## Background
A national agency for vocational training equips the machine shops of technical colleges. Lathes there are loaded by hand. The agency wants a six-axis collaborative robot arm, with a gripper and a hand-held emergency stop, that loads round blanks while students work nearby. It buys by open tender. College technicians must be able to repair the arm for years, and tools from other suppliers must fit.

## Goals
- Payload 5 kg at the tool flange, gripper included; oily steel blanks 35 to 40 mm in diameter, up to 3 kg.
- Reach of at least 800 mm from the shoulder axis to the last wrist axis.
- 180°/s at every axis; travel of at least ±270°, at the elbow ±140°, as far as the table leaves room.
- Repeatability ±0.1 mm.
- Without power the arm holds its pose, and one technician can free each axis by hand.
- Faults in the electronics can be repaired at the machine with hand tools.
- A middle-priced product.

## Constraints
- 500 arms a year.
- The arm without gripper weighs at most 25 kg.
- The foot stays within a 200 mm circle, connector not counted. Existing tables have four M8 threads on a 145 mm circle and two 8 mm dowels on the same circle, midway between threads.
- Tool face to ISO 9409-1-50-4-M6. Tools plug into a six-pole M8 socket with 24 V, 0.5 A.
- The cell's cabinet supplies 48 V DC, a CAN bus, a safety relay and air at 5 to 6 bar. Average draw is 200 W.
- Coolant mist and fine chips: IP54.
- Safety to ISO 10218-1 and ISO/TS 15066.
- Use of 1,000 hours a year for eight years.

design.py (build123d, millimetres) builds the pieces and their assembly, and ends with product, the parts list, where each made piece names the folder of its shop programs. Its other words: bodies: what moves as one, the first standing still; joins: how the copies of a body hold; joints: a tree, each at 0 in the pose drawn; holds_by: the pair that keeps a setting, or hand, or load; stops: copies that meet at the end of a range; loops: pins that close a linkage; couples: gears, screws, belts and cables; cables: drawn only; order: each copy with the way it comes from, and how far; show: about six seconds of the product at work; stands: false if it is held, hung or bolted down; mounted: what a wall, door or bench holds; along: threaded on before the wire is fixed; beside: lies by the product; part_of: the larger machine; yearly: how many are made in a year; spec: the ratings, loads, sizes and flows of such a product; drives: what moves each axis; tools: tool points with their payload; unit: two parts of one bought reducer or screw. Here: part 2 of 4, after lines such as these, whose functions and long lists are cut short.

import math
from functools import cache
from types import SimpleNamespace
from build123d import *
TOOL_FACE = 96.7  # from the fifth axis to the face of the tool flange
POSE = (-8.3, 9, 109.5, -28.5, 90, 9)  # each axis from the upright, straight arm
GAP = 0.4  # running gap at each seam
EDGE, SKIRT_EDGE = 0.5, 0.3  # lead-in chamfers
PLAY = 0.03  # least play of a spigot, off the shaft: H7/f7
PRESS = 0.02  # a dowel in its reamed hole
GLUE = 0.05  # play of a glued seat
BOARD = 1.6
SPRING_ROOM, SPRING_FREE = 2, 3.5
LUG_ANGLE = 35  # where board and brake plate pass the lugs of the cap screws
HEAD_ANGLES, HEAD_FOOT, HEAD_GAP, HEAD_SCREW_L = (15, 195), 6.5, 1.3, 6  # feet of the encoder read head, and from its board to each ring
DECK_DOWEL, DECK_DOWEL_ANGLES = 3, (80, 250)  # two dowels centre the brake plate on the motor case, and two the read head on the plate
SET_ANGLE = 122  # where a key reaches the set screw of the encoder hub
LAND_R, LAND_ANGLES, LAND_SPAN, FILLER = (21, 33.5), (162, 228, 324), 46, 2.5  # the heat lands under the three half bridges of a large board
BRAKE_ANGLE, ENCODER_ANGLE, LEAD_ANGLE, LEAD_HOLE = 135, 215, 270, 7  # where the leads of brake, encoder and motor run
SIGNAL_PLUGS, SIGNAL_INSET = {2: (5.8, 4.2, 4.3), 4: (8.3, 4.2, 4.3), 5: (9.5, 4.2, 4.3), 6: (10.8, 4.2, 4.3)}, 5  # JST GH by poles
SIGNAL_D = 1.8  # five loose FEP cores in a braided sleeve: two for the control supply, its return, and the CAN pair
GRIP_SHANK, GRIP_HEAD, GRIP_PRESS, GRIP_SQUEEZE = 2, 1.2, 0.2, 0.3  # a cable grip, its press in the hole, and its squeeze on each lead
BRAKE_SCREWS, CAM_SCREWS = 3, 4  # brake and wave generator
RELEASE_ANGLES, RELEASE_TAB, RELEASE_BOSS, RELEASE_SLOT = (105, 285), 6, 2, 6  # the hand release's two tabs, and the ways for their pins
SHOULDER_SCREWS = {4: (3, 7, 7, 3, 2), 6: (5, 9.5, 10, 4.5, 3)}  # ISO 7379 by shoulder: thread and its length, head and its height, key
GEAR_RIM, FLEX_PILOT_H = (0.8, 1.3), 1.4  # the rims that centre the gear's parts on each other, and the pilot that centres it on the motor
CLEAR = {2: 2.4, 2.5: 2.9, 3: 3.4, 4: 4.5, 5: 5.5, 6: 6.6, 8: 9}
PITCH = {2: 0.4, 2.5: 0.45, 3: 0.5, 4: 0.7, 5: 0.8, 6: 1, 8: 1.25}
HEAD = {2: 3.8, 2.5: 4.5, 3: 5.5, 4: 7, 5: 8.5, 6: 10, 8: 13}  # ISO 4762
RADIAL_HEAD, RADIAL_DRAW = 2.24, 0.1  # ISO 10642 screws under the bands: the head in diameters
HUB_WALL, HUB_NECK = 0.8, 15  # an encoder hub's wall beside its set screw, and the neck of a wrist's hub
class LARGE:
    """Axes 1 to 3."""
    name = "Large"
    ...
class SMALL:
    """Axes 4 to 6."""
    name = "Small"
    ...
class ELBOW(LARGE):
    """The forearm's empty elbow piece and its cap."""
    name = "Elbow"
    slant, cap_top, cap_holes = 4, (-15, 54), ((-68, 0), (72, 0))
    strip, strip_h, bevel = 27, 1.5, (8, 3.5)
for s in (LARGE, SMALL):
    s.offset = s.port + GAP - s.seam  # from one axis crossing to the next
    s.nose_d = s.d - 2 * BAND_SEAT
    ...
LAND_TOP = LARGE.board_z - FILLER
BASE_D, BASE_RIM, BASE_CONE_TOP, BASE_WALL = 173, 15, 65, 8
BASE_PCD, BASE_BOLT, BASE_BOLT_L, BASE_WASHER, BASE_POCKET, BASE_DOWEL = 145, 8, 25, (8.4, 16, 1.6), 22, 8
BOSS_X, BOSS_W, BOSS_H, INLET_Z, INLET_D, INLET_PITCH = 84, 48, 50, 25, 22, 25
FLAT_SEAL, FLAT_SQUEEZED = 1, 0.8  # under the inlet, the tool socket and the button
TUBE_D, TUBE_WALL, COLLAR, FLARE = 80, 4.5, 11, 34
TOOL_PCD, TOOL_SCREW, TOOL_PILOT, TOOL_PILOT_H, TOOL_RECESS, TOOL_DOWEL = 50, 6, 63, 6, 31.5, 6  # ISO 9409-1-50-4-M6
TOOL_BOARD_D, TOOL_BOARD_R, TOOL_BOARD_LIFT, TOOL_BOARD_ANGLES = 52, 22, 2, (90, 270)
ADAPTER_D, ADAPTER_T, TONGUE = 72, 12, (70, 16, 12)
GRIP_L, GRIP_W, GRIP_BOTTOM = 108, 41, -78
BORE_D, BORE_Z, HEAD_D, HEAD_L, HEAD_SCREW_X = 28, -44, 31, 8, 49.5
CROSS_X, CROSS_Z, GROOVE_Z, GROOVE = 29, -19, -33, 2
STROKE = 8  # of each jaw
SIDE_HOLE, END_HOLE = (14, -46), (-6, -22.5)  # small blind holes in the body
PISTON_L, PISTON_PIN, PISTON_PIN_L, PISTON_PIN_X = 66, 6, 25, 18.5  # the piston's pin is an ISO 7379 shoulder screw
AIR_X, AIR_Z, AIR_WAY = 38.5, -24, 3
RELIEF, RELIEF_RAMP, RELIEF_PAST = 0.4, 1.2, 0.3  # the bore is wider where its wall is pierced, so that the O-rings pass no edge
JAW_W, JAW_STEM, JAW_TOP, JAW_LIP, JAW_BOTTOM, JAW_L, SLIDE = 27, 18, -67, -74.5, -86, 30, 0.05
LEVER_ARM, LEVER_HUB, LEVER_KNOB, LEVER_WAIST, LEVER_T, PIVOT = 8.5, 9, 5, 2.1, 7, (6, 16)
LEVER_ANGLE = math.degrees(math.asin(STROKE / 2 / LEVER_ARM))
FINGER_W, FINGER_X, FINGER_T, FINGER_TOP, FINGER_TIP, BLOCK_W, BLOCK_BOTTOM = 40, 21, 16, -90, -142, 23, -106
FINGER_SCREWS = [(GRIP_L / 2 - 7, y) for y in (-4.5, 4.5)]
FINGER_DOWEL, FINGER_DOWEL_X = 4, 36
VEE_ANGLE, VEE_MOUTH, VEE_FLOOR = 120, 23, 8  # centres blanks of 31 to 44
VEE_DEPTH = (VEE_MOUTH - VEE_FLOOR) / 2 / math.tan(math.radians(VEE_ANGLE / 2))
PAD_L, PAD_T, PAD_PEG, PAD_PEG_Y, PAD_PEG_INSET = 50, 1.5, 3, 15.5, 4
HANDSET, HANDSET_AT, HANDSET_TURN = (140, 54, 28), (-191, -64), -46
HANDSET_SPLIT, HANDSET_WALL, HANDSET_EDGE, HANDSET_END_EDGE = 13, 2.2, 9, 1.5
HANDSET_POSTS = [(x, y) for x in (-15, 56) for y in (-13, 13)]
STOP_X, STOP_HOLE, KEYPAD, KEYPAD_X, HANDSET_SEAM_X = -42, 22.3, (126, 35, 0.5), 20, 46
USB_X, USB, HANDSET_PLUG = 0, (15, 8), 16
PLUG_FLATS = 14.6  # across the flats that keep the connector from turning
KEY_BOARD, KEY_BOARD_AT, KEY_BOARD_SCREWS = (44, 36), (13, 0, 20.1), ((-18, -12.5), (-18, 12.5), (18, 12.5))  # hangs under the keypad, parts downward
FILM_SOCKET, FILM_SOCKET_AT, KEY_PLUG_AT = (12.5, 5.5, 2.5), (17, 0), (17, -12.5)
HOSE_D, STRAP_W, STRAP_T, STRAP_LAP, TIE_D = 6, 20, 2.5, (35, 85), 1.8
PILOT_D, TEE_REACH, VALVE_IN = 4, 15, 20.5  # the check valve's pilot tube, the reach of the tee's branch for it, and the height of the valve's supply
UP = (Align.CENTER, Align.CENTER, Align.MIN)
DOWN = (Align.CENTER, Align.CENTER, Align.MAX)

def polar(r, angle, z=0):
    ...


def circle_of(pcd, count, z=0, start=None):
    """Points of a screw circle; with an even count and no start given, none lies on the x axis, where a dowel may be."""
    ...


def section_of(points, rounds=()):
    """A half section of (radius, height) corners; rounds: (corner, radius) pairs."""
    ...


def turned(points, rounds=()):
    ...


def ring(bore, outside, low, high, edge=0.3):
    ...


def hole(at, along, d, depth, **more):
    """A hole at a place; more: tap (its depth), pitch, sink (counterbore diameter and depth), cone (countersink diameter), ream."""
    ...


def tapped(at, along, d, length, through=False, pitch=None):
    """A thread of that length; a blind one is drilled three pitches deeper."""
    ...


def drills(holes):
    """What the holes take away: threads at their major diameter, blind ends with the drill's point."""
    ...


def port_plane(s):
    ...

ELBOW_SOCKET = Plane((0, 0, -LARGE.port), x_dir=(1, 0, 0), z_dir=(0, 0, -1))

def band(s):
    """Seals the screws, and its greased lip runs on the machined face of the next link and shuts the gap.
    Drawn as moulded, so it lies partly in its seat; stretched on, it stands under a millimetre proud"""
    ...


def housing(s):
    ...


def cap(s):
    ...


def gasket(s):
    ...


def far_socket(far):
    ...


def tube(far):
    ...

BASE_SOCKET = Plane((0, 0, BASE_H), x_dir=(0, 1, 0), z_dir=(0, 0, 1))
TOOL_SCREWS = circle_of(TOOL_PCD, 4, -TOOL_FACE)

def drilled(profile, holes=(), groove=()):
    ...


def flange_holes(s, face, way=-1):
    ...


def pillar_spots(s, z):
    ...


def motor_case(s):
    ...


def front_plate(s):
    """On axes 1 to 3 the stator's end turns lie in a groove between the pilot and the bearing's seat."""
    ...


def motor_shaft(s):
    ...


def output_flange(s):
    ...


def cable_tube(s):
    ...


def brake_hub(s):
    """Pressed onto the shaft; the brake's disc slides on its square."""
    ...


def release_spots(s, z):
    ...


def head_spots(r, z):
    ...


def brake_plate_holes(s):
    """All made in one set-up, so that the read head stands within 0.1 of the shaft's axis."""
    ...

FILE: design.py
def deck_flats(s):
    return (s.board_flat, 0), (s.lug_flat, LUG_ANGLE), (s.lug_flat, -LUG_ANGLE)


def deck_outline(s, slots=RELEASE_ANGLES):
    """Brake plate and board: round, with a flat toward the port and two beside it, and slots for the release pins."""
    with BuildSketch(mode=Mode.PRIVATE) as outline:
        Circle(s.board_d / 2)
        for reach, angle in deck_flats(s):
            split(bisect_by=Plane(polar(reach, angle), z_dir=polar(1, angle)), keep=Keep.BOTTOM)
        for angle in slots:
            SlotCenterPoint(polar(s.board_d / 2, angle), polar(s.pillar_r, angle), RELEASE_SLOT, mode=Mode.SUBTRACT)
    return outline.sketch


def brake_plate_bore(s):
    return s.magnet[1] + 2


def land_outline(angle=0):
    (inner, outer), edges = LAND_R, (angle - LAND_SPAN / 2, angle + LAND_SPAN / 2)
    with BuildSketch(mode=Mode.PRIVATE) as outline:
        with BuildLine():
            for r in LAND_R:
                CenterArc((0, 0), r, edges[0], LAND_SPAN)
            for edge in edges:
                Line(polar(inner, edge), polar(outer, edge))
        make_face()
    return outline.sketch


def brake_plate(s):
    """Closes the brake's cup and carries the read head. On axes 1 to 3 its three lands take the bridge's 5.5 W down to the motor case
    and the housing, so that the board stays about 15 K over the case; a wrist's board makes 1.3 W and needs none."""
    with BuildPart() as part:
        with BuildSketch(Plane.XY.offset(s.cup_top)):
            add(deck_outline(s))
            Circle(brake_plate_bore(s) / 2, mode=Mode.SUBTRACT)
        extrude(amount=s.brake_t)
        for angle in LAND_ANGLES if s is LARGE else ():
            extrude(Pos(0, 0, s.brake_top) * land_outline(angle), LAND_TOP - s.brake_top, dir=(0, 0, 1))
        add(drills(brake_plate_holes(s)), mode=Mode.SUBTRACT)
    return part.part


def make_gap_filler():
    """Dispensed on a land; it flows round the transistors as the board is screwed down, and sets."""
    with BuildPart() as part:
        extrude(land_outline(), FILLER, dir=(0, 0, 1))
    return part.part


# ---------------------------------------------------------------- output encoder's hub, and the boards
# The output's ring only tells which of its 101 turns the motor is in, 3.6 degrees each; the motor's ring gives the fine angle.
def encoder_set_z(s):
    return s.collar_z + HUB_WALL + s.grub / 2


def encoder_hub_profile(s):
    """A wrist's hub steps down to a neck, so that it turns clear of the live pins of the bus plugs above it."""
    bore, seat, low, top = s.tube[0] / 2, (s.magnet[0] - GLUE) / 2, s.collar_z - s.magnet[2], s.tube_top + 0.8
    r, ledge = s.collar_d / 2, s.collar_z + s.grub + 2 * HUB_WALL
    crown = [(r, top, 0.3)] if s is LARGE else [(r, ledge, 0.3), (HUB_NECK / 2, ledge), (HUB_NECK / 2, top, 0.3)]
    return [(bore, low, 0.3), (seat, low, 0.3), (seat, s.collar_z), (r, s.collar_z), *crown, (s.tube[1] / 2, top), (s.tube[1] / 2, s.tube_top), (bore, s.tube_top)]


def encoder_hub_holes(s):
    return [tapped((-s.collar_d / 2, 0, encoder_set_z(s)), (1, 0, 0), s.grub, (s.collar_d - s.tube[0]) / 2 + 0.5, through=True)]


def encoder_hub(s):
    return drilled(encoder_hub_profile(s), encoder_hub_holes(s))


def board_outline(s):
    """The harness comes up through a window that passes its plugs, and goes down past the flat, the motor's leads and one release pin through the notch."""
    wide = s.notch[0] / 2 + release_spots(s, 0)[1].X + RELEASE_SLOT / 2
    with BuildSketch(mode=Mode.PRIVATE) as outline:
        add(deck_outline(s, RELEASE_ANGLES[:1]))
        Circle(s.window / 2, mode=Mode.SUBTRACT)
        with Locations((-s.notch[0] / 2, -s.notch[1])):
            RectangleRounded(wide, 20, 2, align=(Align.MIN, Align.MAX), mode=Mode.SUBTRACT)
        with Locations(*pillar_spots(s, 0)):
            Circle((s.pillar + 0.2) / 2, mode=Mode.SUBTRACT)
    return outline.sketch


def drive_board(s):
    power_plugs = ((s.bus_pins, s.port_plugs[0], 0), (s.bus_pins, s.tube_plugs[0], s.tube_angle), (s.motor_pins, s.motor_plug, LEAD_ANGLE))
    with BuildPart() as part:
        with BuildSketch():
            add(board_outline(s))
            for (count, pitch, d), r, angle in power_plugs:
                with Locations(Rot(0, 0, angle) * Pos(r, 0)), GridLocations(0, pitch, 1, count):
                    Circle(d / 2, mode=Mode.SUBTRACT)
        extrude(amount=BOARD)
    return part.part


def make_tool_board():
    with BuildPart() as part:
        with BuildSketch():
            Circle(TOOL_BOARD_D / 2)
            with Locations(*[polar(TOOL_BOARD_R, a) for a in TOOL_BOARD_ANGLES]):
                Circle(1.35, mode=Mode.SUBTRACT)
        extrude(amount=BOARD)
    return part.part


# ================================================================ bought parts of a joint
def face_groove(sizes, z, way):
    """For an O-ring in the face at z, from the outside inward; way: the sign of its depth."""
    bore, cord = sizes
    mid, half, root = (bore + cord) / 2, 0.7 * cord, z + way * 0.78 * cord
    return [(mid + half, z), (mid + half, root), (mid - half, root), (mid - half, z)]


def flexspline(s):
    """The gear comes as one unit with its bearing: the outer race's rim centres the flexspline, the inner race's the circular spline."""
    r, pilot, rim, web = s.cup_d / 2, s.flex_pilot / 2, s.gear_d / 2 - GEAR_RIM[0], s.plate_z - FLEX_PILOT_H - 0.3
    face = [(rim, s.plate_z), *face_groove(s.o_ring, s.plate_z, -1), (pilot, s.plate_z, 0.2)]
    hat = [(pilot, web), (r, web), (r, s.spline_z + 0.5), (r + 0.7, s.spline_z + 0.5), (r + 0.7, web - 0.6), (pilot, web - 0.6), (pilot, s.flex_z), (rim, s.flex_z)]
    return drilled(face + hat, flange_holes(s, s.plate_z))


def circular_spline(s):
    bore, r, pilot, step = s.cup_d / 2 + 0.8, s.spline_d / 2, s.race_d / 2 - GEAR_RIM[0], s.spline_top - GEAR_RIM[1] - 0.2
    profile = [(bore, s.spline_z), *face_groove(s.spline_ring, s.spline_z, 1)[::-1], (r, s.spline_z, EDGE), (r, step), (pilot, step), (pilot, s.spline_top), *face_groove(s.spline_ring, s.spline_top, -1), (bore, s.spline_top)]
    return drilled(profile, [hole(at, (0, 0, 1), CLEAR[s.screw], s.spline_t + 1) for at in circle_of(s.out_pcd, s.out_n, s.spline_z)])


def cam_seat(s):
    """The face under the heads of the wave generator's screws."""
    return s.spline_z + 1.1 + s.cam_screw


def wave_generator(s):
    low, top, r = s.spline_z + 1, s.spline_top + 0.5, s.cup_d / 2 - 0.05
    profile = [(s.shaft_bore / 2, low), (r, low, 0.3), (r, top, 0.3), (s.track_d / 2 + 0.02, top, 0.3), (s.track_d / 2 + 0.02, s.shaft_z), (s.shaft_bore / 2, s.shaft_z)]
    return drilled(profile, [hole(at, (0, 0, 1), CLEAR[s.cam_screw], s.spline_t, sink=(HEAD[s.cam_screw] + 0.4, cam_seat(s) - low)) for at in circle_of(s.cam_pcd, CAM_SCREWS, low)])


def roller_row(s, play):
    """The row of crossed rollers, as a ridge on the inner ring."""
    r, low, high = s.race_d / 2 + play, s.spline_top + s.out_seal[2], s.flex_z - 0.5
    mid, half = (low + high) / 2, (high - low) * 0.36
    return [(r, mid - half), (r + half, mid), (r, mid + half)]


def inner_race_holes(s):
    return [hole(at, (0, 0, 1), s.screw, s.out_l - s.web - s.spline_t + 1, tap=s.out_l - s.web - s.spline_t + 1, pitch=PITCH[s.screw]) for at in circle_of(s.out_pcd, s.out_n, s.spline_top)]


def inner_race(s):
    r, top, rim, low = s.race_d / 2, s.flex_z - 0.5, s.race_d / 2 - GEAR_RIM[0], s.spline_top - GEAR_RIM[1]
    return drilled([(s.race_bore / 2, s.spline_top), (rim, s.spline_top), (rim, low), (r, low), *roller_row(s, 0), (r, top), (s.race_bore / 2, top)], inner_race_holes(s))


def outer_race(s):
    step, lip, bore, seal = s.shoulder - s.gear_grip, (s.gear_pcd - HEAD[s.screw]) / 2 - 0.3, s.race_d / 2 + 0.05, s.spline_top + s.out_seal[2]
    r, rim, high = s.gear_d / 2, s.gear_d / 2 - GEAR_RIM[0], s.flex_z + GEAR_RIM[1]
    profile = [(s.out_seal[1] / 2, s.spline_top - 0.5), (lip, s.spline_top - 0.5), (lip, step), (r, step), (r, high), (rim, high), (rim, s.flex_z), (bore, s.flex_z), *roller_row(s, 0.05)[::-1], (bore, seal), (s.out_seal[1] / 2, seal)]
    return drilled(profile, [hole(at, (0, 0, -1), CLEAR[s.screw], s.flex_z - step + 0.1) for at in circle_of(s.gear_pcd, s.gear_n, s.flex_z)])


def lip_seal(bore, outside, width):
    r, out, wall = bore / 2, outside / 2, (outside - bore) / 8
    return drilled([(r + 0.6, 0), (out, 0, 0.3), (out, width, 0.3), (out - wall, width), (out - wall, 1), (r + wall + 0.5, 1), (r + wall + 0.1, width - 0.5), (r - 0.15, width - 1)])


def bearing_ring(sizes, inner):
    """The row of balls is drawn as a ridge on the inner ring"""
    bore, outside, width = sizes
    r, half, back = bore / 2 + 0.16 * (outside - bore) + (0 if inner else 0.05), (outside - bore) / 8, (bore if inner else outside) / 2
    return drilled([(back, 0, 0.3), (r, 0, 0.3), (r, width / 2 - half), (r + half, width / 2), (r, width / 2 + half), (r, width, 0.3), (back, width, 0.3)])


def retaining_ring(sizes, groove):
    """It lies in the root of its groove, against the flank; its turns are drawn as one"""
    (_, wall, thick), ((mouth, flank), (root, _), (_, other), _) = sizes, groove
    edge, face = root + math.copysign(wall, mouth - root), flank + math.copysign(thick, other - flank)
    with BuildPart() as part:
        revolve(section_of([(edge, flank), (root, flank), (root, face), (edge, face)]), Axis.Z, 340)
    return part.part


def stator(s):
    """The laminated stack, with the end turns of its winding on both faces."""
    bore, r, low, high = s.stator_bore / 2, s.stator_d / 2, s.stator_z, s.stator_z + s.stack
    return drilled([(bore, low), (bore + 1, low), (bore + 1, low - s.turns, 1), (r - 2, low - s.turns, 1), (r - 2, low), (r, low, 0.3), (r, high, EDGE), (r - 2, high), (r - 2, high + s.turns, 1), (bore + 1, high + s.turns, 1), (bore + 1, high), (bore, high)])


def rotor(s):
    return drilled(ring(s.rotor_bore, s.stator_bore - 1, s.stator_z, s.stator_z + s.stack, EDGE))


def wave_spring(s):
    """One open turn of flat wire; drawn nearly as it sits, a tenth into each seat"""
    swing, angles = (SPRING_ROOM + 0.2 - s.spring_t) / 2, range(30, 381, 10)
    rims = [Edge.make_spline([polar(d / 2, a, swing * (1 - math.cos(math.radians(s.waves * a)))) for a in angles]) for d in (s.rear[1] - 4.6, s.rear[1] - 0.8)]
    with BuildPart() as part:
        add(Solid.extrude(Face.make_surface_from_curves(*rims), (0, 0, s.spring_t)))
    return part.part


def magnet_ring(s):
    return drilled(ring(s.magnet[0], s.magnet[1], 0, s.magnet[2]))


def read_head(s):
    """One board on two feet, each with a dowel hole and a screw, and a sensor on each face."""
    track = (s.magnet[0] + s.magnet[1]) / 4
    with BuildPart() as part:
        with BuildSketch(Plane.XY.offset(s.head_z)):
            Circle(s.magnet[1] / 2 + 1)
            SlotCenterPoint((0, 0), polar(s.head_r, HEAD_ANGLES[0]), HEAD_FOOT - 0.5)
            Circle(s.tube[0] / 2 + 1.5, mode=Mode.SUBTRACT)
        extrude(amount=BOARD)
        with Locations((0, -track, s.head_z + BOARD / 2)):
            Box(4, 3, BOARD + 1.6)
        with BuildSketch(Plane.XY.offset(s.brake_top)):
            for a in HEAD_ANGLES:
                SlotCenterPoint(polar((s.head_dowel_r + s.head_r) / 2, a), polar(s.head_r, a), HEAD_FOOT)
        extrude(amount=HEAD_SCREW_L - s.brake_t)
        for r, d in ((s.head_r, CLEAR[2]), (s.head_dowel_r, DECK_DOWEL + 0.02)):
            with Locations(*head_spots(r, s.brake_top)):
                Cylinder(d / 2, HEAD_SCREW_L, align=UP, mode=Mode.SUBTRACT)
    return part.part


def pillar_stud(s):
    return s.brake_t + 5


def pillar(s):
    with BuildPart() as part:
        with BuildSketch():
            RegularPolygon(s.pillar / 2 + 1, 6, major_radius=False)
        extrude(amount=s.pillar_l)
        Cylinder(s.pillar / 2, pillar_stud(s), align=DOWN)
        with Locations((0, 0, s.pillar_l)):
            Hole(s.pillar / 2, 7)
    return part.part


def wire_guard(s):
    r = s.tube[1] / 2
    return drilled([(r - 0.7, -4), (r + 0.2, -4), (r + 0.2, 0), (r + 2, 0), (r + 2, 0.8), (r - 0.7, 0.8, 0.4)])


def cable_grip(s, run):
    """Slit to go over the three leads, each of which it squeezes; run: the size of joint that they feed. One is pushed into the board's
    window and one into the output flange, so that the leads twist between the two and not at their plugs."""
    r = (s.window + GRIP_PRESS) / 2
    with BuildPart() as part:
        revolve(section_of([(0, -GRIP_SHANK), (r, -GRIP_SHANK, 0.4), (r, 0), (r + 0.7, 0), (r + 0.7, GRIP_HEAD), (0, GRIP_HEAD)]), Axis.Z)
        with BuildSketch():
            Circle((SIGNAL_D - GRIP_SQUEEZE) / 2)
            with GridLocations(0, 2 * run.wire_pitch, 1, 2):
                Circle((run.wire - GRIP_SQUEEZE) / 2)
            with Locations((0, -run.wire_pitch)):
                Rectangle(0.1, s.window, align=(Align.CENTER, Align.MIN))
        extrude(amount=GRIP_SHANK, both=True, mode=Mode.SUBTRACT)
    return part.part


def washer(bore, outside, thick):
    return drilled(ring(bore, outside, 0, thick, 0))


def make_lead_bush():
    """It stands out of the motor case into the housing's notch, so that the leads touch no edge."""
    return drilled(ring(LEAD_HOLE - 1, LEAD_HOLE + 0.2, -2.8, 1.5, 0.1))


def o_ring(bore, cord):
    with BuildPart() as part:
        Torus((bore + cord) / 2, cord / 2)
    return part.part


def plug(long, wide, high):
    """A soldered header and the keyed plug that is pushed into it, drawn as one"""
    with BuildPart() as part:
        Box(long, wide, 0.6 * high, align=UP)
        Box(long - 1.4, wide - 1.2, high, align=UP)
        with Locations((0, wide / 2 - 0.6, 0)):
            Box(2.5, 1.2, 0.85 * high, align=UP)
    return part.part


def cap_screw(d, length):
    """ISO 4762."""
    key = {2: 1.5, 2.5: 2, 3: 2.5, 4: 3, 5: 4, 6: 5, 8: 6}[d]
    with BuildPart() as part:
        revolve(section_of([(0, -length), (d / 2, -length, 0.12 * d), (d / 2, 0), (HEAD[d] / 2, 0), (HEAD[d] / 2, d, 0.1 * d), (0, d)]), Axis.Z)
        with BuildSketch(Plane.XY.offset(d)):
            RegularPolygon(key / 2, 6, major_radius=False)
        extrude(amount=-0.55 * d, mode=Mode.SUBTRACT)
    return part.part


def sunk_screw(d, length):
    """ISO 10642."""
    head, key = RADIAL_HEAD * d, {3: 2, 4: 2.5}[d]
    with BuildPart() as part:
        revolve(section_of([(0, -length), (d / 2, -length, 0.1 * d), (d / 2, (d - head) / 2), (head / 2, 0), (0, 0)]), Axis.Z)
        with BuildSketch():
            RegularPolygon(key / 2, 6, major_radius=False)
        extrude(amount=-0.44 * d, mode=Mode.SUBTRACT)
    return part.part


def shoulder_screw(d, length):
    """ISO 7379."""
    thread, thread_l, head, high, key = SHOULDER_SCREWS[d]
    r, tip = d / 2 - 0.01, -length - thread_l
    with BuildPart() as part:
        revolve(section_of([(0, tip), (thread / 2, tip, 0.12 * thread), (thread / 2, -length), (r, -length), (r, 0), (head / 2, 0), (head / 2, high, EDGE), (0, high)]), Axis.Z)
        with BuildSketch(Plane.XY.offset(high)):
            RegularPolygon(key / 2, 6, major_radius=False)
        extrude(amount=-0.55 * high, mode=Mode.SUBTRACT)
    return part.part


def set_screw(d, length):
    """ISO 4026."""
    with BuildPart() as part:
        revolve(section_of([(0, -length), (d / 2, -length, 0.12 * d), (d / 2, 0), (0, 0)]), Axis.Z)
        with BuildSketch():
            RegularPolygon(d / 4, 6, major_radius=False)
        extrude(amount=-d / 2, mode=Mode.SUBTRACT)
    return part.part


def dowel(d, length):
    """ISO 8734."""
    return drilled([(0, 0), (d / 2, 0, 0.1 * d), (d / 2, length, 0.1 * d), (0, length)])


# ================================================================ gripper, in the frame of the flange's face; the jaws stand open
# Bore, T-slot, lever and pivot are greased with lithium grease, NLGI 2. Without the two screws below, lever and jaws come out for cleaning.
CROSS_SCREW, HEAD_SCREW, FINGER_SCREW = 4, 4, 4
GRIP_TOP = -ADAPTER_T
HEAD_STOP = PISTON_L / 2 + STROKE / 2  # where the piston meets an end head
HEAD_SEAL_X, HEAD_PLAY, PISTON_SEAL, SEAL_RING = 43, 0.05, 3.5, (24, 2)
TONGUE_R = 5.5


def adapter_holes():
    bolts = [hole((at.X, at.Y, GRIP_TOP), (0, 0, 1), CLEAR[TOOL_SCREW], ADAPTER_T + 0.3, sink=(11, 6.5)) for at in TOOL_SCREWS]
    cross = [tapped((x, TONGUE[1] / 2, CROSS_Z), (0, -1, 0), CROSS_SCREW, TONGUE[1], through=True) for x in (-CROSS_X, CROSS_X)]
    return bolts + cross + [hole((TOOL_PCD / 2, 0, 0), (0, 0, -1), TOOL_DOWEL - PRESS, 7, ream=True)]


def adapter_profile():
    lip, foot, recess = TOOL_PILOT_H - 1, GRIP_TOP - TONGUE[2] + 0.3, (TOOL_PILOT + SLIDE) / 2  # the pilot keeps the standard's size, so the recess has the play
    return [(0, foot), (ADAPTER_D / 2, foot), (ADAPTER_D / 2, lip, EDGE), (recess, lip, EDGE), (recess, 0), (0, 0)]


def tongue_outline():
    with BuildSketch(mode=Mode.PRIVATE) as outline:
        RectangleRounded(TONGUE[0] - SLIDE, TONGUE[1] - SLIDE, TONGUE_R)
    return outline.sketch


def make_adapter():
    """ISO 9409-1-50 on one side, a tongue for the gripper's body on the other."""
    with BuildPart() as part:
        revolve(section_of(adapter_profile()), Axis.Z)
        with BuildSketch(Plane.XY.offset(GRIP_TOP)):
            Circle(ADAPTER_D)
            add(tongue_outline(), mode=Mode.SUBTRACT)
        extrude(amount=-TONGUE[2], mode=Mode.SUBTRACT)
        add(drills(adapter_holes()), mode=Mode.SUBTRACT)
    return part.part


def tee(play):
    head, stem = JAW_W / 2 + play, JAW_STEM / 2 + 0.15 + play
    half = [(stem, GRIP_BOTTOM), (stem, JAW_LIP - play), (head, JAW_LIP - play), (head, JAW_TOP + play)]
    return half + [(-y, z) for y, z in half[::-1]]


def gripper_outline(play=SLIDE):
    """The body's section across x: T-slot below, a sensor groove in each side."""
    w, slot = GRIP_W / 2, tee(play)
    side = [(w, GRIP_BOTTOM), (w, GROOVE_Z - GROOVE / 2), (w - GROOVE, GROOVE_Z - GROOVE / 2), (w - GROOVE, GROOVE_Z + GROOVE / 2), (w, GROOVE_Z + GROOVE / 2), (w, GRIP_TOP)]
    return side + [(-y, z) for y, z in side[::-1]] + slot[::-1]

def gripper_holes():
    ends = (-1, 1)
    cross = [hole((e * CROSS_X, -GRIP_W / 2, CROSS_Z), (0, 1, 0), CLEAR[CROSS_SCREW], (GRIP_W - TONGUE[1]) / 2 + 0.5, sink=(7.5, 6)) for e in ends]
    heads = [hole((e * HEAD_SCREW_X, 0, GRIP_TOP), (0, 0, -1), CLEAR[HEAD_SCREW], GRIP_TOP - BORE_Z - HEAD_D / 2 + 1, sink=(7.5, 4)) for e in ends]
    ports = [tapped((e * AIR_X, GRIP_W / 2, AIR_Z), (0, -1, 0), 5, 5.5) for e in ends]
    ways = [hole((e * AIR_X, GRIP_W / 2, AIR_Z), (0, -1, 0), 2, GRIP_W / 2) for e in ends]
    drops = [hole((e * AIR_X, 0, GRIP_TOP), (0, 0, -1), AIR_WAY, GRIP_TOP - BORE_Z - BORE_D / 2 + 1, tap=6, pitch=PITCH[AIR_WAY]) for e in ends]
    pivot = hole((0, 0, JAW_TOP + SLIDE), (0, 0, 1), PIVOT[0] - PRESS, BORE_Z - BORE_D / 2 - JAW_TOP + 2, ream=True)
    blind = [hole((SIDE_HOLE[0], -GRIP_W / 2, SIDE_HOLE[1]), (0, 1, 0), 4, 2.5), hole((GRIP_L / 2, *END_HOLE), (-1, 0, 0), 2.5, 2.5)]
    return cross + heads + ports + ways + drops + [pivot] + blind


KNOB_AT = polar(LEVER_ARM, 90 - LEVER_ANGLE)  # the lever's knobs pass the T-slot's lips here
PIN_SLOT, PIN_SLOT_AT = (STROKE + PISTON_PIN + 1, PISTON_PIN + 1), (PISTON_PIN_X - STROKE / 2, 0)
PIN_HEAD_Z, PIN_THREAD = JAW_LIP - 0.2, SHOULDER_SCREWS[PISTON_PIN][:2]


def bore_reliefs():
    """At both air ways, and from the pivot's hole to the end of the pin's slot: corners (radius, x) of each."""
    spans = [(e * AIR_X - AIR_WAY / 2, e * AIR_X + AIR_WAY / 2) for e in (-1, 1)] + [(-PIVOT[0] / 2, PIN_SLOT_AT[0] + PIN_SLOT[0] / 2)]
    r, out = BORE_D / 2, RELIEF_PAST + RELIEF_RAMP
    return [[(r, low - out), (r + RELIEF, low - RELIEF_PAST), (r + RELIEF, high + RELIEF_PAST), (r, high + out)] for low, high in sorted(spans)]


def make_gripper_body():
    with BuildPart() as part:
        with BuildSketch(Plane.YZ):
            Polygon(*gripper_outline(), align=None)
            with Locations((0, BORE_Z)):
                Circle(BORE_D / 2, mode=Mode.SUBTRACT)
        extrude(amount=GRIP_L / 2, both=True)
        for end in (-1, 1):
            mouth = [(0, 1), (HEAD_D / 2, 1), (HEAD_D / 2, -HEAD_L), (BORE_D / 2 + EDGE, -HEAD_L), (BORE_D / 2 - 1, -HEAD_L - 1 - EDGE), (0, -HEAD_L - 1 - EDGE)]
            add(Plane((end * GRIP_L / 2, 0, BORE_Z), z_dir=(end, 0, 0)) * turned(mouth), mode=Mode.SUBTRACT)
        for relief in bore_reliefs():
            add(Plane((0, 0, BORE_Z), z_dir=(1, 0, 0)) * turned([(0, relief[0][1]), *relief, (0, relief[-1][1])]), mode=Mode.SUBTRACT)
        with BuildSketch(Plane.XY.offset(GRIP_TOP)):
            RectangleRounded(*TONGUE[:2], TONGUE_R)
        extrude(amount=-TONGUE[2], mode=Mode.SUBTRACT)
        with BuildSketch(Plane.XY.offset(JAW_LIP)), Locations(KNOB_AT, -KNOB_AT):
            Circle(LEVER_KNOB / 2 + 0.5)
        extrude(amount=-20, mode=Mode.SUBTRACT)
        with BuildSketch(Plane.XY.offset(BORE_Z - 8)), Locations(PIN_SLOT_AT):
            SlotOverall(*PIN_SLOT)
        extrude(amount=-20, mode=Mode.SUBTRACT)
        add(drills(gripper_holes()), mode=Mode.SUBTRACT)
    return part.part


def seal_groove(r, z):
    """For an O-ring of SEAL_RING, on a round of radius r; z rises."""
    root, half = BORE_D / 2 - 0.85 * SEAL_RING[1], 0.68 * SEAL_RING[1]
    return [(r, z - half), (root, z - half), (root, z + half), (r, z + half)]


def end_head_profile():
    """Along z, from the gripper's middle."""
    r, face = BORE_D / 2 - HEAD_PLAY / 2, GRIP_L / 2
    nose = [(0, HEAD_STOP), (BORE_D / 2 - 5, HEAD_STOP), (BORE_D / 2 - 5, HEAD_STOP + 3), (r, HEAD_STOP + 3, EDGE)]
    return nose + seal_groove(r, HEAD_SEAL_X) + [(r, face - HEAD_L), (HEAD_D / 2 - 0.05, face - HEAD_L, 0.3), (HEAD_D / 2 - 0.05, face - 1, EDGE), (0, face - 1)]


def end_head_holes():
    return [tapped((HEAD_D / 2, 0, HEAD_SCREW_X), (-1, 0, 0), HEAD_SCREW, 9)]


def make_end_head():
    return drilled(end_head_profile(), end_head_holes())


def piston_profile():
    r, half = BORE_D / 2 - 0.04, PISTON_L / 2
    return [(0, -half), (r, -half, EDGE), *seal_groove(r, PISTON_SEAL - half), *seal_groove(r, half - PISTON_SEAL), (r, half, EDGE), (0, half)]


def piston_holes():
    (d, length), seat = PIN_THREAD, round(PIN_HEAD_Z + PISTON_PIN_L - BORE_Z + BORE_D / 2, 2)
    return [hole((-BORE_D / 2, 0, PISTON_PIN_X - STROKE / 2), (1, 0, 0), d, seat + length + 4, tap=seat + length + 1.5, pitch=PITCH[d], sink=(PISTON_PIN, seat))]


def make_piston():
    """Double acting."""
    return drilled(piston_profile(), piston_holes())


def pivot_holes():
    return [tapped((0, 0, 0), (0, 0, 1), 4, 7.5)]


def make_pivot():
    """DIN 7979."""
    d, length = PIVOT
    return drilled([(0, 0), (d / 2, 0, 0.2), (d / 2, length, 0.6), (0, length)], pivot_holes())


def make_button_screw():
    """ISO 7380, M4 x 6."""
    with BuildPart() as part:
        revolve(section_of([(0, -6), (2, -6, 0.48), (2, 0), (3.8, 0), (3.8, 0.33), (3.45, 0.88), (1.55, 2.2), (0, 2.2)]), Axis.Z)
        with BuildSketch(Plane.XY.offset(2.2)):
            RegularPolygon(1.25, 6, major_radius=False)
        extrude(amount=-1.3, mode=Mode.SUBTRACT)
    return part.part


JAW_TAIL, JAW_EYE = (-2.5, 6.5), (13.5, -5)  # the inner corners of the tail, and of the eye for the piston's pin
JAW_NOTCH, JAW_NOTCH_AT = (2 * LEVER_KNOB, LEVER_KNOB + SLIDE), (STROKE / 2, LEVER_ARM - LEVER_KNOB / 2 + 0.2)


def jaw_holes():
    """The piston's pin has play in its eye, so that the T-slot alone guides the jaw."""
    screws = [tapped((x, y, JAW_BOTTOM), (0, 0, 1), FINGER_SCREW, 7) for x, y in FINGER_SCREWS]
    pin = hole((FINGER_DOWEL_X, 0, JAW_BOTTOM), (0, 0, 1), FINGER_DOWEL - PRESS, FINGER_DOWEL + 1, ream=True)
    return screws + [pin, hole((PISTON_PIN_X, 0, JAW_LIP), (0, 0, 1), PISTON_PIN + 0.1, JAW_TOP - JAW_LIP + 0.5)]


def jaw_outline():
    """The head of the T, seen from above: the tail runs past the lever."""
    (tip, side), (eye, edge), root, end, half = JAW_TAIL, JAW_EYE, GRIP_L / 2 - JAW_L, GRIP_L / 2, JAW_W / 2
    with BuildSketch(mode=Mode.PRIVATE) as outline:
        Polygon((tip, side), (eye, side), (eye, edge), (root, edge), (root, -half), (end, -half), (end, half), (tip, half), align=None)
        fillet([outline.vertices().sort_by_distance((*corner, 0))[0] for corner in ((eye, side), (eye, edge), (root, edge))], 4.5)
    return outline.sketch


def make_jaw():
    with BuildPart() as part:
        with BuildSketch(Plane.XY.offset(JAW_LIP)):
            add(jaw_outline())
            with Locations(JAW_NOTCH_AT):
                SlotOverall(*JAW_NOTCH, rotation=90, mode=Mode.SUBTRACT)
        extrude(amount=JAW_TOP - JAW_LIP)
        with Locations((GRIP_L / 2, 0, JAW_BOTTOM)):
            Box(JAW_L, JAW_STEM, JAW_LIP - JAW_BOTTOM, align=(Align.MAX, Align.CENTER, Align.MIN))
        add(drills(jaw_holes()), mode=Mode.SUBTRACT)
    return part.part


def lever_holes():
    return [hole((0, 0, LEVER_T), (0, 0, -1), PIVOT[0] + PLAY, LEVER_T + 1, ream=True)]


def lever_outline():
    """A hub and two knobs, with a hollow waist that runs into both."""
    hub, knob, tip = LEVER_HUB / 2 + LEVER_WAIST, LEVER_KNOB / 2 + LEVER_WAIST, Vector(0, LEVER_ARM)
    y = (hub**2 - knob**2 + LEVER_ARM**2) / (2 * LEVER_ARM)
    waist = Vector(math.sqrt(hub**2 - y**2), y)
    low, high = waist * (LEVER_HUB / 2 / hub), tip + (waist - tip) * (LEVER_KNOB / 2 / knob)
    with BuildSketch(mode=Mode.PRIVATE) as outline:
        with BuildLine():
            for e in (-1, 1):
                ThreePointArc((e * low.X, -low.Y), (e * LEVER_HUB / 2, 0), (e * low.X, low.Y))
                ThreePointArc((high.X, e * high.Y), (0, e * (LEVER_ARM + LEVER_KNOB / 2)), (-high.X, e * high.Y))
                for side in (-1, 1):
                    RadiusArc((side * low.X, e * low.Y), (side * high.X, e * high.Y), side * e * LEVER_WAIST)
        make_face()
    return outline.sketch


def make_lever():
    """Rocks on its pivot between the jaws' tails, so that the second jaw mirrors the first."""
    with BuildPart() as part:
        extrude(lever_outline(), LEVER_T, dir=(0, 0, 1))
        add(drills(lever_holes()), mode=Mode.SUBTRACT)
    return part.part


FINGER_SEAT = 2  # depth of the groove that takes the jaw


def finger_holes():
    screws = [hole((x, y, JAW_BOTTOM), (0, 0, -1), CLEAR[FINGER_SCREW], JAW_BOTTOM - BLOCK_BOTTOM + 0.5) for x, y in FINGER_SCREWS]
    pegs = [hole((FINGER_X, y, FINGER_TIP + PAD_PEG_INSET), (1, 0, 0), PAD_PEG, FINGER_T + 0.5) for y in (-PAD_PEG_Y, PAD_PEG_Y)]
    return screws + pegs + [hole((FINGER_DOWEL_X, 0, JAW_BOTTOM), (0, 0, -1), FINGER_DOWEL + 0.02, FINGER_DOWEL + 1, ream=True)]


def vee_line(lift=0, width=FINGER_W):
    """Across the finger's face, or a line that much above it: (y, height)."""
    shift = lift * math.tan(math.radians(45 - VEE_ANGLE / 4))
    half = [(VEE_FLOOR / 2 - shift, lift - VEE_DEPTH), (VEE_MOUTH / 2 - shift, lift), (width / 2, lift)]
    return [(-y, z) for y, z in half[::-1]] + half


PAD_SEAT = Plane((FINGER_X, 0, FINGER_TIP), x_dir=(0, 0, 1), z_dir=(-1, 0, 0))


def finger_outline():
    """Seen along the stroke."""
    half = [(FINGER_W / 2, FINGER_TIP), (FINGER_W / 2, FINGER_TOP), (BLOCK_W / 2, FINGER_TOP), (BLOCK_W / 2, JAW_BOTTOM + FINGER_SEAT)]
    with BuildSketch(mode=Mode.PRIVATE) as outline:
        Polygon(*half, *[(-y, z) for y, z in half[::-1]], align=None)
        fillet([v for v in outline.vertices() if math.dist((abs(v.X), v.Y), half[2]) < 0.1], 4.5)
    return outline.sketch


def make_finger():
    """A block under the jaw, and the plate that carries the pad."""
    with BuildPart() as part:
        with BuildSketch(Plane.YZ.offset(FINGER_X)):
            add(finger_outline())
        extrude(amount=FINGER_T)
        with Locations((FINGER_X, 0, BLOCK_BOTTOM)):
            Box(GRIP_L / 2 - FINGER_X, BLOCK_W, JAW_BOTTOM + FINGER_SEAT - BLOCK_BOTTOM, align=(Align.MIN, Align.CENTER, Align.MIN))
        with Locations((GRIP_L / 2, 0, JAW_BOTTOM)):
            Box(GRIP_L, JAW_STEM + SLIDE, FINGER_SEAT, align=UP, mode=Mode.SUBTRACT)
        with BuildSketch(Plane(PAD_SEAT.location * Plane.YZ.location)):
            Polygon(*vee_line()[1:-1], align=None)
        extrude(amount=-FINGER_TIP, mode=Mode.SUBTRACT)
        add(drills(finger_holes()), mode=Mode.SUBTRACT)
    return part.part


def make_pad():
    """A liner of oil-proof rubber, 80 Shore A, for the finger's vee; two pegs locate it.
    At 5 bar the pair holds 95 N on an oily blank (friction 0.3) and 190 N on a dry one; the heaviest, 3.5 kg, weighs 34 N."""
    with BuildPart() as part:
        with BuildSketch(Plane.YZ):
            Polygon(*vee_line(), *vee_line(PAD_T)[::-1], align=None)
        extrude(amount=PAD_L)
        with Locations((PAD_PEG_INSET, -PAD_PEG_Y), (PAD_PEG_INSET, PAD_PEG_Y)):
            Cone(PAD_PEG / 2 - 0.3, PAD_PEG / 2 - 0.15, PAD_T, align=DOWN)
    return part.part


def make_air_tee():
    """For the opening side; its branch feeds the check valve's pilot tube."""
    with BuildPart() as part:
        Cylinder(2.5, 4, align=DOWN)
        with BuildSketch():
            RegularPolygon(4, 6, major_radius=False)
        extrude(amount=4)
        Cylinder(4, 12, align=UP)
        with Locations(Plane((-3, 0, 9.5), z_dir=(1, 0, 0))):
            Cylinder(5, 20, align=UP)
        with Locations(Plane((17, 0, 9.5), z_dir=(1, 0, 0))):
            Hole(HOSE_D / 2, 17)
        with Locations((0, 0, 9.5)):
            Cylinder(1, 14, align=DOWN, mode=Mode.SUBTRACT)
        with Locations(Plane((-2, 0, 9.5), z_dir=(-1, 0, 0))):
            Cylinder(4, TEE_REACH - 2, align=UP)
        with Locations(Plane((-TEE_REACH, 0, 9.5), z_dir=(-1, 0, 0))):
            Hole(PILOT_D / 2, TEE_REACH - 3)
        with Locations(Plane((0, 0, 9.5), z_dir=(-1, 0, 0))):
            Cylinder(1, 4, align=UP, mode=Mode.SUBTRACT)
    return part.part


def make_check_valve():
    """Traps the closing air if the supply fails. The pilot tube enters below the supply; the button on top vents it by hand."""
    with BuildPart() as part:
        Cylinder(2.5, 4, align=DOWN)
        with BuildSketch():
            RegularPolygon(6, 6, major_radius=False)
        extrude(amount=4)
        Cylinder(6, 27, align=UP)
        for z, r, d in ((9.5, 4, PILOT_D), (VALVE_IN, 5, HOSE_D)):
            with Locations(Plane((0, 0, z), z_dir=(1, 0, 0))):
                Cylinder(r, 17, align=UP)
            with Locations(Plane((17, 0, z), z_dir=(1, 0, 0))):
                Hole(d / 2, 14)
        with Locations((0, 0, 27)):
            Cylinder(3, 3, align=UP)
        with Locations((0, 0, 4)):
            Cylinder(1, 9, align=DOWN, mode=Mode.SUBTRACT)
    return part.part


# ================================================================ handset; the stop button lies toward -x
def handset_form(side, wall=0):
    """One half's outside, or its room: drawn from the parting up (side 1) or down."""
    high = (HANDSET[2] - HANDSET_SPLIT if side > 0 else HANDSET_SPLIT) - wall
    with BuildPart(mode=Mode.PRIVATE) as part:
        with BuildSketch(Plane.XY.offset(HANDSET_SPLIT)):
            Rectangle(HANDSET[0] - 2 * wall, HANDSET[1] - 2 * wall)
        extrude(amount=high, dir=(0, 0, side), taper=2)
        fillet(part.edges().filter_by(Axis.X).group_by(Axis.Z)[-1 if side > 0 else 0], HANDSET_EDGE - wall)
        if not wall:
            ends = part.faces().sort_by(Axis.X)
            fillet([e for e in ends[0].edges() + ends[-1].edges() if abs(e.center().Z - HANDSET_SPLIT) > 0.1], HANDSET_END_EDGE)
    return part.part


def connector_neck(play=0):
    with BuildSketch(mode=Mode.PRIVATE) as outline:
        Circle((HANDSET_PLUG - play) / 2)
        Rectangle(PLUG_FLATS - play, HANDSET_PLUG + 1, mode=Mode.INTERSECT)
    return outline.sketch


def handset_seams(side):
    """Two fine grooves down each flank."""
    seams = []
    for x in (-HANDSET_SEAM_X, HANDSET_SEAM_X):
        for flank in (-1, 1):
            with BuildSketch(Plane((x, flank * HANDSET[1] / 2, HANDSET_SPLIT)), mode=Mode.PRIVATE) as notch:
                RegularPolygon(0.5, 4)
            seams.append(extrude(notch.sketch, HANDSET_SPLIT, dir=(0, -flank * math.tan(math.radians(2)), side), mode=Mode.PRIVATE))
    return seams


def handset_ports(side):
    """The openings on the parting: the connector's and the USB socket's."""
    with BuildPart(mode=Mode.PRIVATE) as part:
        extrude(Plane((HANDSET[0] / 2 + 1, 0, HANDSET_SPLIT), x_dir=(0, 0, 1), z_dir=(1, 0, 0)) * connector_neck(), -HANDSET_WALL - 3)
        with BuildSketch(Plane.XZ.offset(HANDSET[1] / 2 + 1)), Locations((USB_X, HANDSET_SPLIT + side * USB[1] / 4)):
            Trapezoid(USB[0] + 0.4, USB[1] / 2, 88, rotation=0 if side > 0 else 180)
        extrude(amount=-HANDSET_WALL - 3)
    return part.solids()


def handset_post(side):
    """A screw post of the top, or the well in the bottom that it stands on: (outside, hole)."""
    mid, ceiling = HANDSET_SPLIT, HANDSET[2] - HANDSET_WALL
    if side > 0:
        return turned([(0, mid - 1), (2.9, mid - 1), (3.15, ceiling + 1), (0, ceiling + 1)]), turned([(0, mid - 2), (1.2, mid - 2), (1.08, ceiling), (0, ceiling)])
    return turned([(0, 1), (4.9, 1), (4.6, mid), (0, mid)]), turned([(0, -1), (3.15, -1), (2.95, mid - 3), (1.6, mid - 3), (1.6, mid - 1), (3, mid - 1), (3.05, mid + 1), (0, mid + 1)])


def handset_well():
    """The room under a screw's head."""
    return turned([(0, -1), (3.15, -1), (2.95, HANDSET_SPLIT - 3), (0, HANDSET_SPLIT - 3)])


def handset_windows():
    """For the stop button and the keypad's tail."""
    with BuildSketch(Plane.XY.offset(HANDSET[2] - HANDSET_WALL - 1), mode=Mode.PRIVATE) as windows:
        with Locations((STOP_X, 0)):
            Circle(STOP_HOLE / 2)
        with Locations((KEYPAD_X + 20, 0)):
            SlotOverall(12, 3, rotation=90)
    return extrude(windows.sketch, HANDSET_WALL + 2, taper=-1, mode=Mode.PRIVATE).solids()


def key_board_place():
    return Pos(KEY_BOARD_AT) * Rot(180, 0, 0)


def key_board_boss():
    """From the board's back up to the ceiling: (outside, hole)."""
    high = HANDSET[2] - HANDSET_WALL - KEY_BOARD_AT[2]
    return turned([(0, 0), (2.3, 0), (2.45, -high - 1), (0, -high - 1)]), turned([(0, 1), (0.9, 1), (0.82, -high), (0, -high)])


def make_handset_board():
    """Reads the six keys and reports them over CAN."""
    with BuildPart() as part:
        with BuildSketch():
            RectangleRounded(*KEY_BOARD, 2)
            with Locations(*KEY_BOARD_SCREWS):
                Circle(1.2, mode=Mode.SUBTRACT)
        extrude(amount=BOARD)
    return part.part


def make_film_socket():
    """The keypad's tail goes into the slit in its -y side."""
    long, wide, high = FILM_SOCKET
    with BuildPart() as part:
        Box(long, wide, high, align=UP)
        with Locations((0, -wide / 2, high / 2)):
            Box(8.2, 1, 0.6, mode=Mode.SUBTRACT)
    return part.part


def handset_shell(side):
    post, bore = handset_post(side)
    with BuildPart() as part:
        add(handset_form(side))
        add(handset_form(side, HANDSET_WALL), mode=Mode.SUBTRACT)
        with Locations(*HANDSET_POSTS):
            add(post)
            add(bore, mode=Mode.SUBTRACT)
        if side > 0:
            boss, pilot = key_board_boss()
            with Locations(*[key_board_place() * Pos(spot) for spot in KEY_BOARD_SCREWS]):
                add(boss)
                add(pilot, mode=Mode.SUBTRACT)
        add(handset_ports(side) + handset_seams(side) + (handset_windows() if side > 0 else []), mode=Mode.SUBTRACT)
    return part.part


def make_handset_top():
    return handset_shell(1)


def make_handset_bottom():
    return handset_shell(-1)


def make_stop_switch():
    return drilled([(0, -21), (9.5, -21), (9.5, -9), (11, -9), (11, 0), (18.5, 0), (18.5, 2, 1), (16.5, 2.5), (16.2, 4.5, 0.6), (14.2, 4.8), (14, 7, 1), (9, 7), (9, 13), (6.05, 13), (6.05, 0), (0, 0)])


def make_stop_button():
    return drilled([(0, 4), (6, 4), (6, 17), (12, 17), (12, 12), (14, 12), (15.5, 28, 2), (0, 30)])


def make_stop_nut():
    return drilled(ring(22, 28, -4, 0))


def make_keypad():
    """A membrane with four small keys and two large ones; it runs on round the stop button."""
    long, wide, thick = KEYPAD
    with BuildPart() as part:
        with BuildSketch():
            RectangleRounded(long, wide, 9)
            with Locations((STOP_X, 0)):
                Circle(STOP_HOLE / 2, mode=Mode.SUBTRACT)
        extrude(amount=thick)
        with BuildSketch(Plane((KEYPAD_X, 0, thick))):
            with Locations((0, 0)), GridLocations(18, 18, 2, 2):
                Circle(4)
            with Locations((32, 0)), GridLocations(0, 18, 1, 2):
                RectangleRounded(10, 13, 1.5)
        extrude(amount=0.5)
    return part.part


def make_handset_connector():
    """Along z from the wall's outside; the shells close on the flats of its neck, between its collar and its hexagon."""
    inside = -HANDSET_WALL - 0.35
    with BuildPart() as part:
        revolve(section_of([(0, -10), (6, -10), (6, inside - 1.5), (9.5, inside - 1.5), (9.5, inside), (0, inside)]), Axis.Z)
        extrude(connector_neck(0.1), inside)
        with BuildSketch():
            RegularPolygon(9.5, 6, major_radius=False)
        extrude(amount=3)
        revolve(section_of([(0, 3), (8, 3), (8, 5), (9.5, 5), (9.5, 14, 1), (7, 14), (7, 21, 1), (0, 21)]), Axis.Z)
        with Locations((0, 0, 5)), PolarLocations(10, 16):
            Cylinder(1, 5, align=UP, mode=Mode.SUBTRACT)
    return part.part


def make_usb_socket():
    """With the wireless stick that it holds; y = 0 is the wall's outside."""
    with BuildPart() as part:
        with Locations((0, 12, 0)):
            Box(USB[0], 13, USB[1] - 0.1, align=(Align.CENTER, Align.MAX, Align.CENTER))
        with Locations((0, -0.75, 0)):
            Box(USB[0] + 12, 1.5, USB[1] + 5)
        with Locations((0, HANDSET_WALL + 1.1, 0)):
            Box(USB[0] + 4, 1.5, USB[1] + 2)
        Box(12, 11, 4.5, align=(Align.CENTER, Align.MAX, Align.CENTER))
    return part.part


def make_ferrite():
    """A hinged case, with a seam along each side and two latches."""
    r, length = 10, 34
    with BuildPart() as part:
        revolve(section_of(ring(7, 2 * r, 0, length, 2)), Axis.Z)
        with GridLocations(0, 2 * r, 1, 2):
            Box(0.5, 1, length, align=UP, mode=Mode.SUBTRACT)
        with Locations((0, r - 0.5, length / 4), (0, r - 0.5, 3 * length / 4)):
            Box(6, 2.4, 5)
    return part.part


# ================================================================ inlet, tool socket, straps and ties
def inlet_flange():
    with BuildSketch(mode=Mode.PRIVATE) as outline:
        RectangleRounded(INLET_PITCH + 7, INLET_PITCH + 7, 3)
        with GridLocations(INLET_PITCH, INLET_PITCH, 2, 2):
            Circle(CLEAR[3] / 2, mode=Mode.SUBTRACT)
    return outline.sketch


def make_inlet():
    """Along z from its flange's back."""
    with BuildPart() as part:
        extrude(inlet_flange(), 3)
        Cylinder(INLET_D / 2 - 0.2, 16, align=DOWN)
        Cylinder(10, 14, align=UP)
    return part.part


def make_inlet_gasket():
    with BuildPart() as part:
        extrude(inlet_flange(), FLAT_SEAL)
        Cylinder(INLET_D / 2, FLAT_SEAL, align=UP, mode=Mode.SUBTRACT)
    return part.part


def make_arm_plug():
    """Its barrel has an oval pad between two ribs on each side, a round stud on top, and a groove round it."""
    with BuildPart() as part:
        revolve(section_of([(10.05, 3), (14, 3), (14, 42, 1.5), (12, 42), (12, 48), (13, 48), (13, 51), (9, 51), (9, 69, 2), (0, 69), (0, 14), (10.05, 14)]), Axis.Z)
        with BuildSketch(Plane.XY.offset(53)):
            RegularPolygon(11.5, 6, major_radius=False)
        extrude(amount=12)
        revolve(section_of(ring(27, 29, 33, 34, 0)), Axis.Z, mode=Mode.SUBTRACT)
        for angle in (-65, 65):
            with BuildSketch(Plane(polar(13, angle, 17), x_dir=(0, 0, 1), z_dir=polar(1, angle))):
                SlotOverall(20, 8)
            extrude(amount=1.5)
            with Locations(polar(13.8, angle - 35, 5), polar(13.8, angle + 35, 5)):
                Cylinder(0.9, 26, align=UP)
        with Locations(Plane((13, 0, 13), z_dir=(1, 0, 0))):
            Cylinder(2, 2.2, align=UP)
    return part.part


def make_plug_latch():
    with BuildPart() as part:
        with BuildSketch(Plane.YZ.offset(-23)), Locations((0, 28)):
            SlotOverall(27, 16, rotation=90)
        extrude(amount=9)
        with BuildSketch(Plane.YZ.offset(-23)), Locations((0, 28)):
            SlotOverall(29, 18, rotation=90)
        extrude(amount=4)
    return part.part


def make_tool_socket():
    return drilled([(0, -15), (3, -15), (3, -11), (4, -11), (4, 0), (5.5, 0), (5.5, 2, 0.5), (4, 2), (4, 7, 0.5), (0, 7)])


def make_guide_button():
    return drilled([(0, -15), (3, -15), (3, -11), (4, -11), (4, 0), (5, 0), (5, 1, 0.5), (3, 1), (3, 1.6, 0.4), (0, 1.6)])


def make_board_spacer():
    return drilled(ring(2.7, 5, 0, TOOL_BOARD_LIFT, 0))


HOSE_R = TUBE_D / 2 + HOSE_D / 2  # the two hoses lie side by side on the tube, toward x


def make_strap():
    """Its free end laps over the turn below."""
    with BuildPart() as part:
        for grow, mode in ((STRAP_T, Mode.ADD), (0, Mode.SUBTRACT)):
            turn = math.degrees(math.acos(TUBE_D / 2 / (HOSE_R + HOSE_D / 2 + 1))) + 4
            with BuildSketch():
                Circle(TUBE_D / 2 + grow)
                crest = HOSE_R + HOSE_D / 2 + grow
                Polygon(polar(TUBE_D / 2 + grow, -turn), (crest, -HOSE_D * 0.8), (crest, HOSE_D * 0.8), polar(TUBE_D / 2 + grow, turn), align=None)
            extrude(amount=STRAP_W / 2, both=True, mode=mode)
        lap = ring(TUBE_D + STRAP_T, TUBE_D + 4 * STRAP_T, -STRAP_W / 2, STRAP_W / 2, 0)
        revolve(Rot(0, 0, STRAP_LAP[0]) * section_of(lap), Axis.Z, STRAP_LAP[1] - STRAP_LAP[0])
    return part.part


def tapping_screw(d, length):
    """ISO 7049."""
    return drilled([(0, -length), (0.1 * d, -length), (d / 2, 0.8 * d - length), (d / 2, 0), (0.95 * d, 0), (0.95 * d, 0.45 * d), (0.62 * d, 0.83 * d), (0, 0.83 * d)])


# ================================================================ the made pieces of each size
def make_large_housing():
    return housing(LARGE)


def make_large_cap():
    return cap(LARGE)


def make_large_gasket():
    return gasket(LARGE)


def make_large_band():
    return band(LARGE)


def make_large_motor_case():
    return motor_case(LARGE)


def make_large_front_plate():
    return front_plate(LARGE)


def make_large_motor_shaft():
    return motor_shaft(LARGE)


def make_large_output_flange():
    return output_flange(LARGE)


def make_large_cable_tube():
    return cable_tube(LARGE)


def make_large_brake_hub():
    return brake_hub(LARGE)


def make_large_brake_plate():
    return brake_plate(LARGE)


def make_large_encoder_hub():
    return encoder_hub(LARGE)


def make_large_drive_board():
    return drive_board(LARGE)


def make_small_housing():
    return housing(SMALL)


def make_small_cap():
    return cap(SMALL)


def make_small_gasket():
    return gasket(SMALL)


def make_small_band():
    return band(SMALL)


def make_small_motor_case():
    return motor_case(SMALL)


def make_small_front_plate():
    return front_plate(SMALL)


def make_small_motor_shaft():
    return motor_shaft(SMALL)


def make_small_output_flange():
    return output_flange(SMALL)


def make_small_cable_tube():
    return cable_tube(SMALL)


def make_small_brake_hub():
    return brake_hub(SMALL)


def make_small_brake_plate():
    return brake_plate(SMALL)


def make_small_encoder_hub():
    return encoder_hub(SMALL)


def make_small_drive_board():
    return drive_board(SMALL)


def make_elbow_piece():
    return housing(ELBOW)


def make_elbow_cap():
    return cap(ELBOW)


def make_elbow_gasket():
    return gasket(ELBOW)


def make_upper_tube():
    return tube(LARGE)


def make_forearm_tube():
    return tube(SMALL)


# ================================================================ where everything stands
def point(frame, *at):
    return (frame * Pos(*at)).position


def way(frame, *along):
    return point(frame, *along) - frame.position


def behind(socket, s):
    """The frame of a housing whose port is this socket."""
    return socket * port_plane(s).location.inverse()


def socket_on(output, s):
    """The frame of the socket that sits on this joint's output."""
    return output * Pos(0, 0, s.seam - GAP)


def output_in(socket):
    return socket * Pos(0, 0, GAP - LARGE.seam)


TABLE = Pos(0, 0, BASE_BOLT_L - BASE_RIM - BASE_WASHER[2])  # the top of the table, into which the base's bolts reach
OUT1 = output_in(TABLE * BASE_SOCKET.location)
AT1 = OUT1 * Rot(0, 0, POSE[0])
OUT2 = output_in(AT1 * port_plane(LARGE).location)
AT2 = OUT2 * Rot(0, 0, POSE[1])
UPPER = AT2 * port_plane(LARGE).location
AT3 = behind(UPPER * far_socket(LARGE), LARGE)
OUT3 = AT3 * Rot(0, 0, 180 + POSE[2])
AT_ELBOW = socket_on(OUT3, LARGE) * ELBOW_SOCKET.location.inverse()
FORE = AT_ELBOW * port_plane(LARGE).location
AT4 = behind(FORE * far_socket(SMALL), SMALL)
OUT4 = AT4 * Rot(0, 0, -POSE[3])
AT5 = behind(socket_on(OUT4, SMALL), SMALL)
OUT5 = AT5 * Rot(0, 0, POSE[4])
AT6 = behind(socket_on(OUT5, SMALL), SMALL)
OUT6 = AT6 * Rot(0, 0, 90 + POSE[5])
GRIP = OUT6 * Pos(0, 0, -TOOL_FACE)
HANDSET_FRAME = TABLE * Pos(*HANDSET_AT, 0) * Rot(0, 0, HANDSET_TURN)

LINKS = ("base", "shoulder", "upper arm", "forearm", "wrist 1", "wrist 2", "flange")
# The first two housings turn on outputs that stand still; the others turn their outputs.
JOINTS = [
    SimpleNamespace(name=f"J{k + 1}", k=k, s=LARGE if k < 3 else SMALL, at=at, out=out, holder=LINKS[k + (k < 2)], driven=LINKS[k + (k >= 2)], rotor=f"J{k + 1} rotor", brake=f"J{k + 1} brake")
    for k, (at, out) in enumerate(((AT1, OUT1), (AT2, OUT2), (AT3, OUT3), (AT4, OUT4), (AT5, OUT5), (AT6, OUT6)))
]
PLACES, BODIES, JOINS = {}, {link: [] for link in LINKS}, []


def put(piece, place, body):
    PLACES.setdefault(piece, []).append(place)
    BODIES.setdefault(body, []).append(name := f"{piece}-{len(PLACES[piece])}")
    return name


def join(a, b, how):
    JOINS.append([a, b, how])


def step(copies, frame=Pos(), along=None, travel=60):
    copies = [copies] if isinstance(copies, str) else list(copies)
    return {"put": copies, "from": way(frame, *along), "travel": travel} if along else {"put": copies}


def group(name, *steps):
    return {"group": name, "steps": list(steps)}


def facing(at, outward, x_dir=None):
    return Location(Plane(at, x_dir=x_dir, z_dir=outward))


def screws(d, length, frame, spots, outward, body):
    """A circle of cap screws, and the step that puts them in."""
    names = [put(f"Screw M{d:g}x{length}", frame * facing(at, outward), body) for at in spots]
    return step(names, frame, outward, length + 25)


TOP, BOTTOM, FRONT = (0, 0, 1), (0, 0, -1), (-1, 0, 0)


def through_slant(copies, frame, lift, rise=0):
    """Up off its seat, clear of the lugs, and out through the cap's opening."""
    return {"put": copies, "path": [way(frame, 0, 0, lift), way(frame, -7, 0, rise), way(frame, -90, 0, 90)]}


def plug_spots(s):
    """The headers on a drive board: piece, radius and angle. One that a joint doesn't use carries a blank plug."""
    rim, spots = s.board_d / 2 - SIGNAL_INSET, {}
    for use, (power, signal), angle in (("port", s.port_plugs, 0), ("tube", s.tube_plugs, s.tube_angle)):
        spots |= {use: (f"{s.name} bus plug", power, angle), f"{use} signal": ("Upright plug 5 poles", signal, angle)}
    spots |= {"motor": (f"{s.name} motor plug", s.motor_plug, LEAD_ANGLE), "brake": ("Plug 2 poles", rim, BRAKE_ANGLE), "encoder": ("Plug 6 poles", rim, ENCODER_ANGLE)}
    return spots | ({"wrist": ("Small bus plug", s.wrist_plug, s.tube_angle)} if s is LARGE else {})


def deck_dowel(frame, spot, owner, body):
    pin = put(f"Dowel {DECK_DOWEL}x{2 * DECK_DOWEL}", frame * Pos(spot) * Pos(0, 0, -DECK_DOWEL), body)
    join(pin, owner, "press")
    return pin


def grip_of(j):
    """The elbow's joint is large, but passes the wrist's thin leads."""
    return f"{'Elbow' if j.k == 2 else j.s.name} cable grip"


SET_TURN = Rot(0, 0, SET_ANGLE - 180)
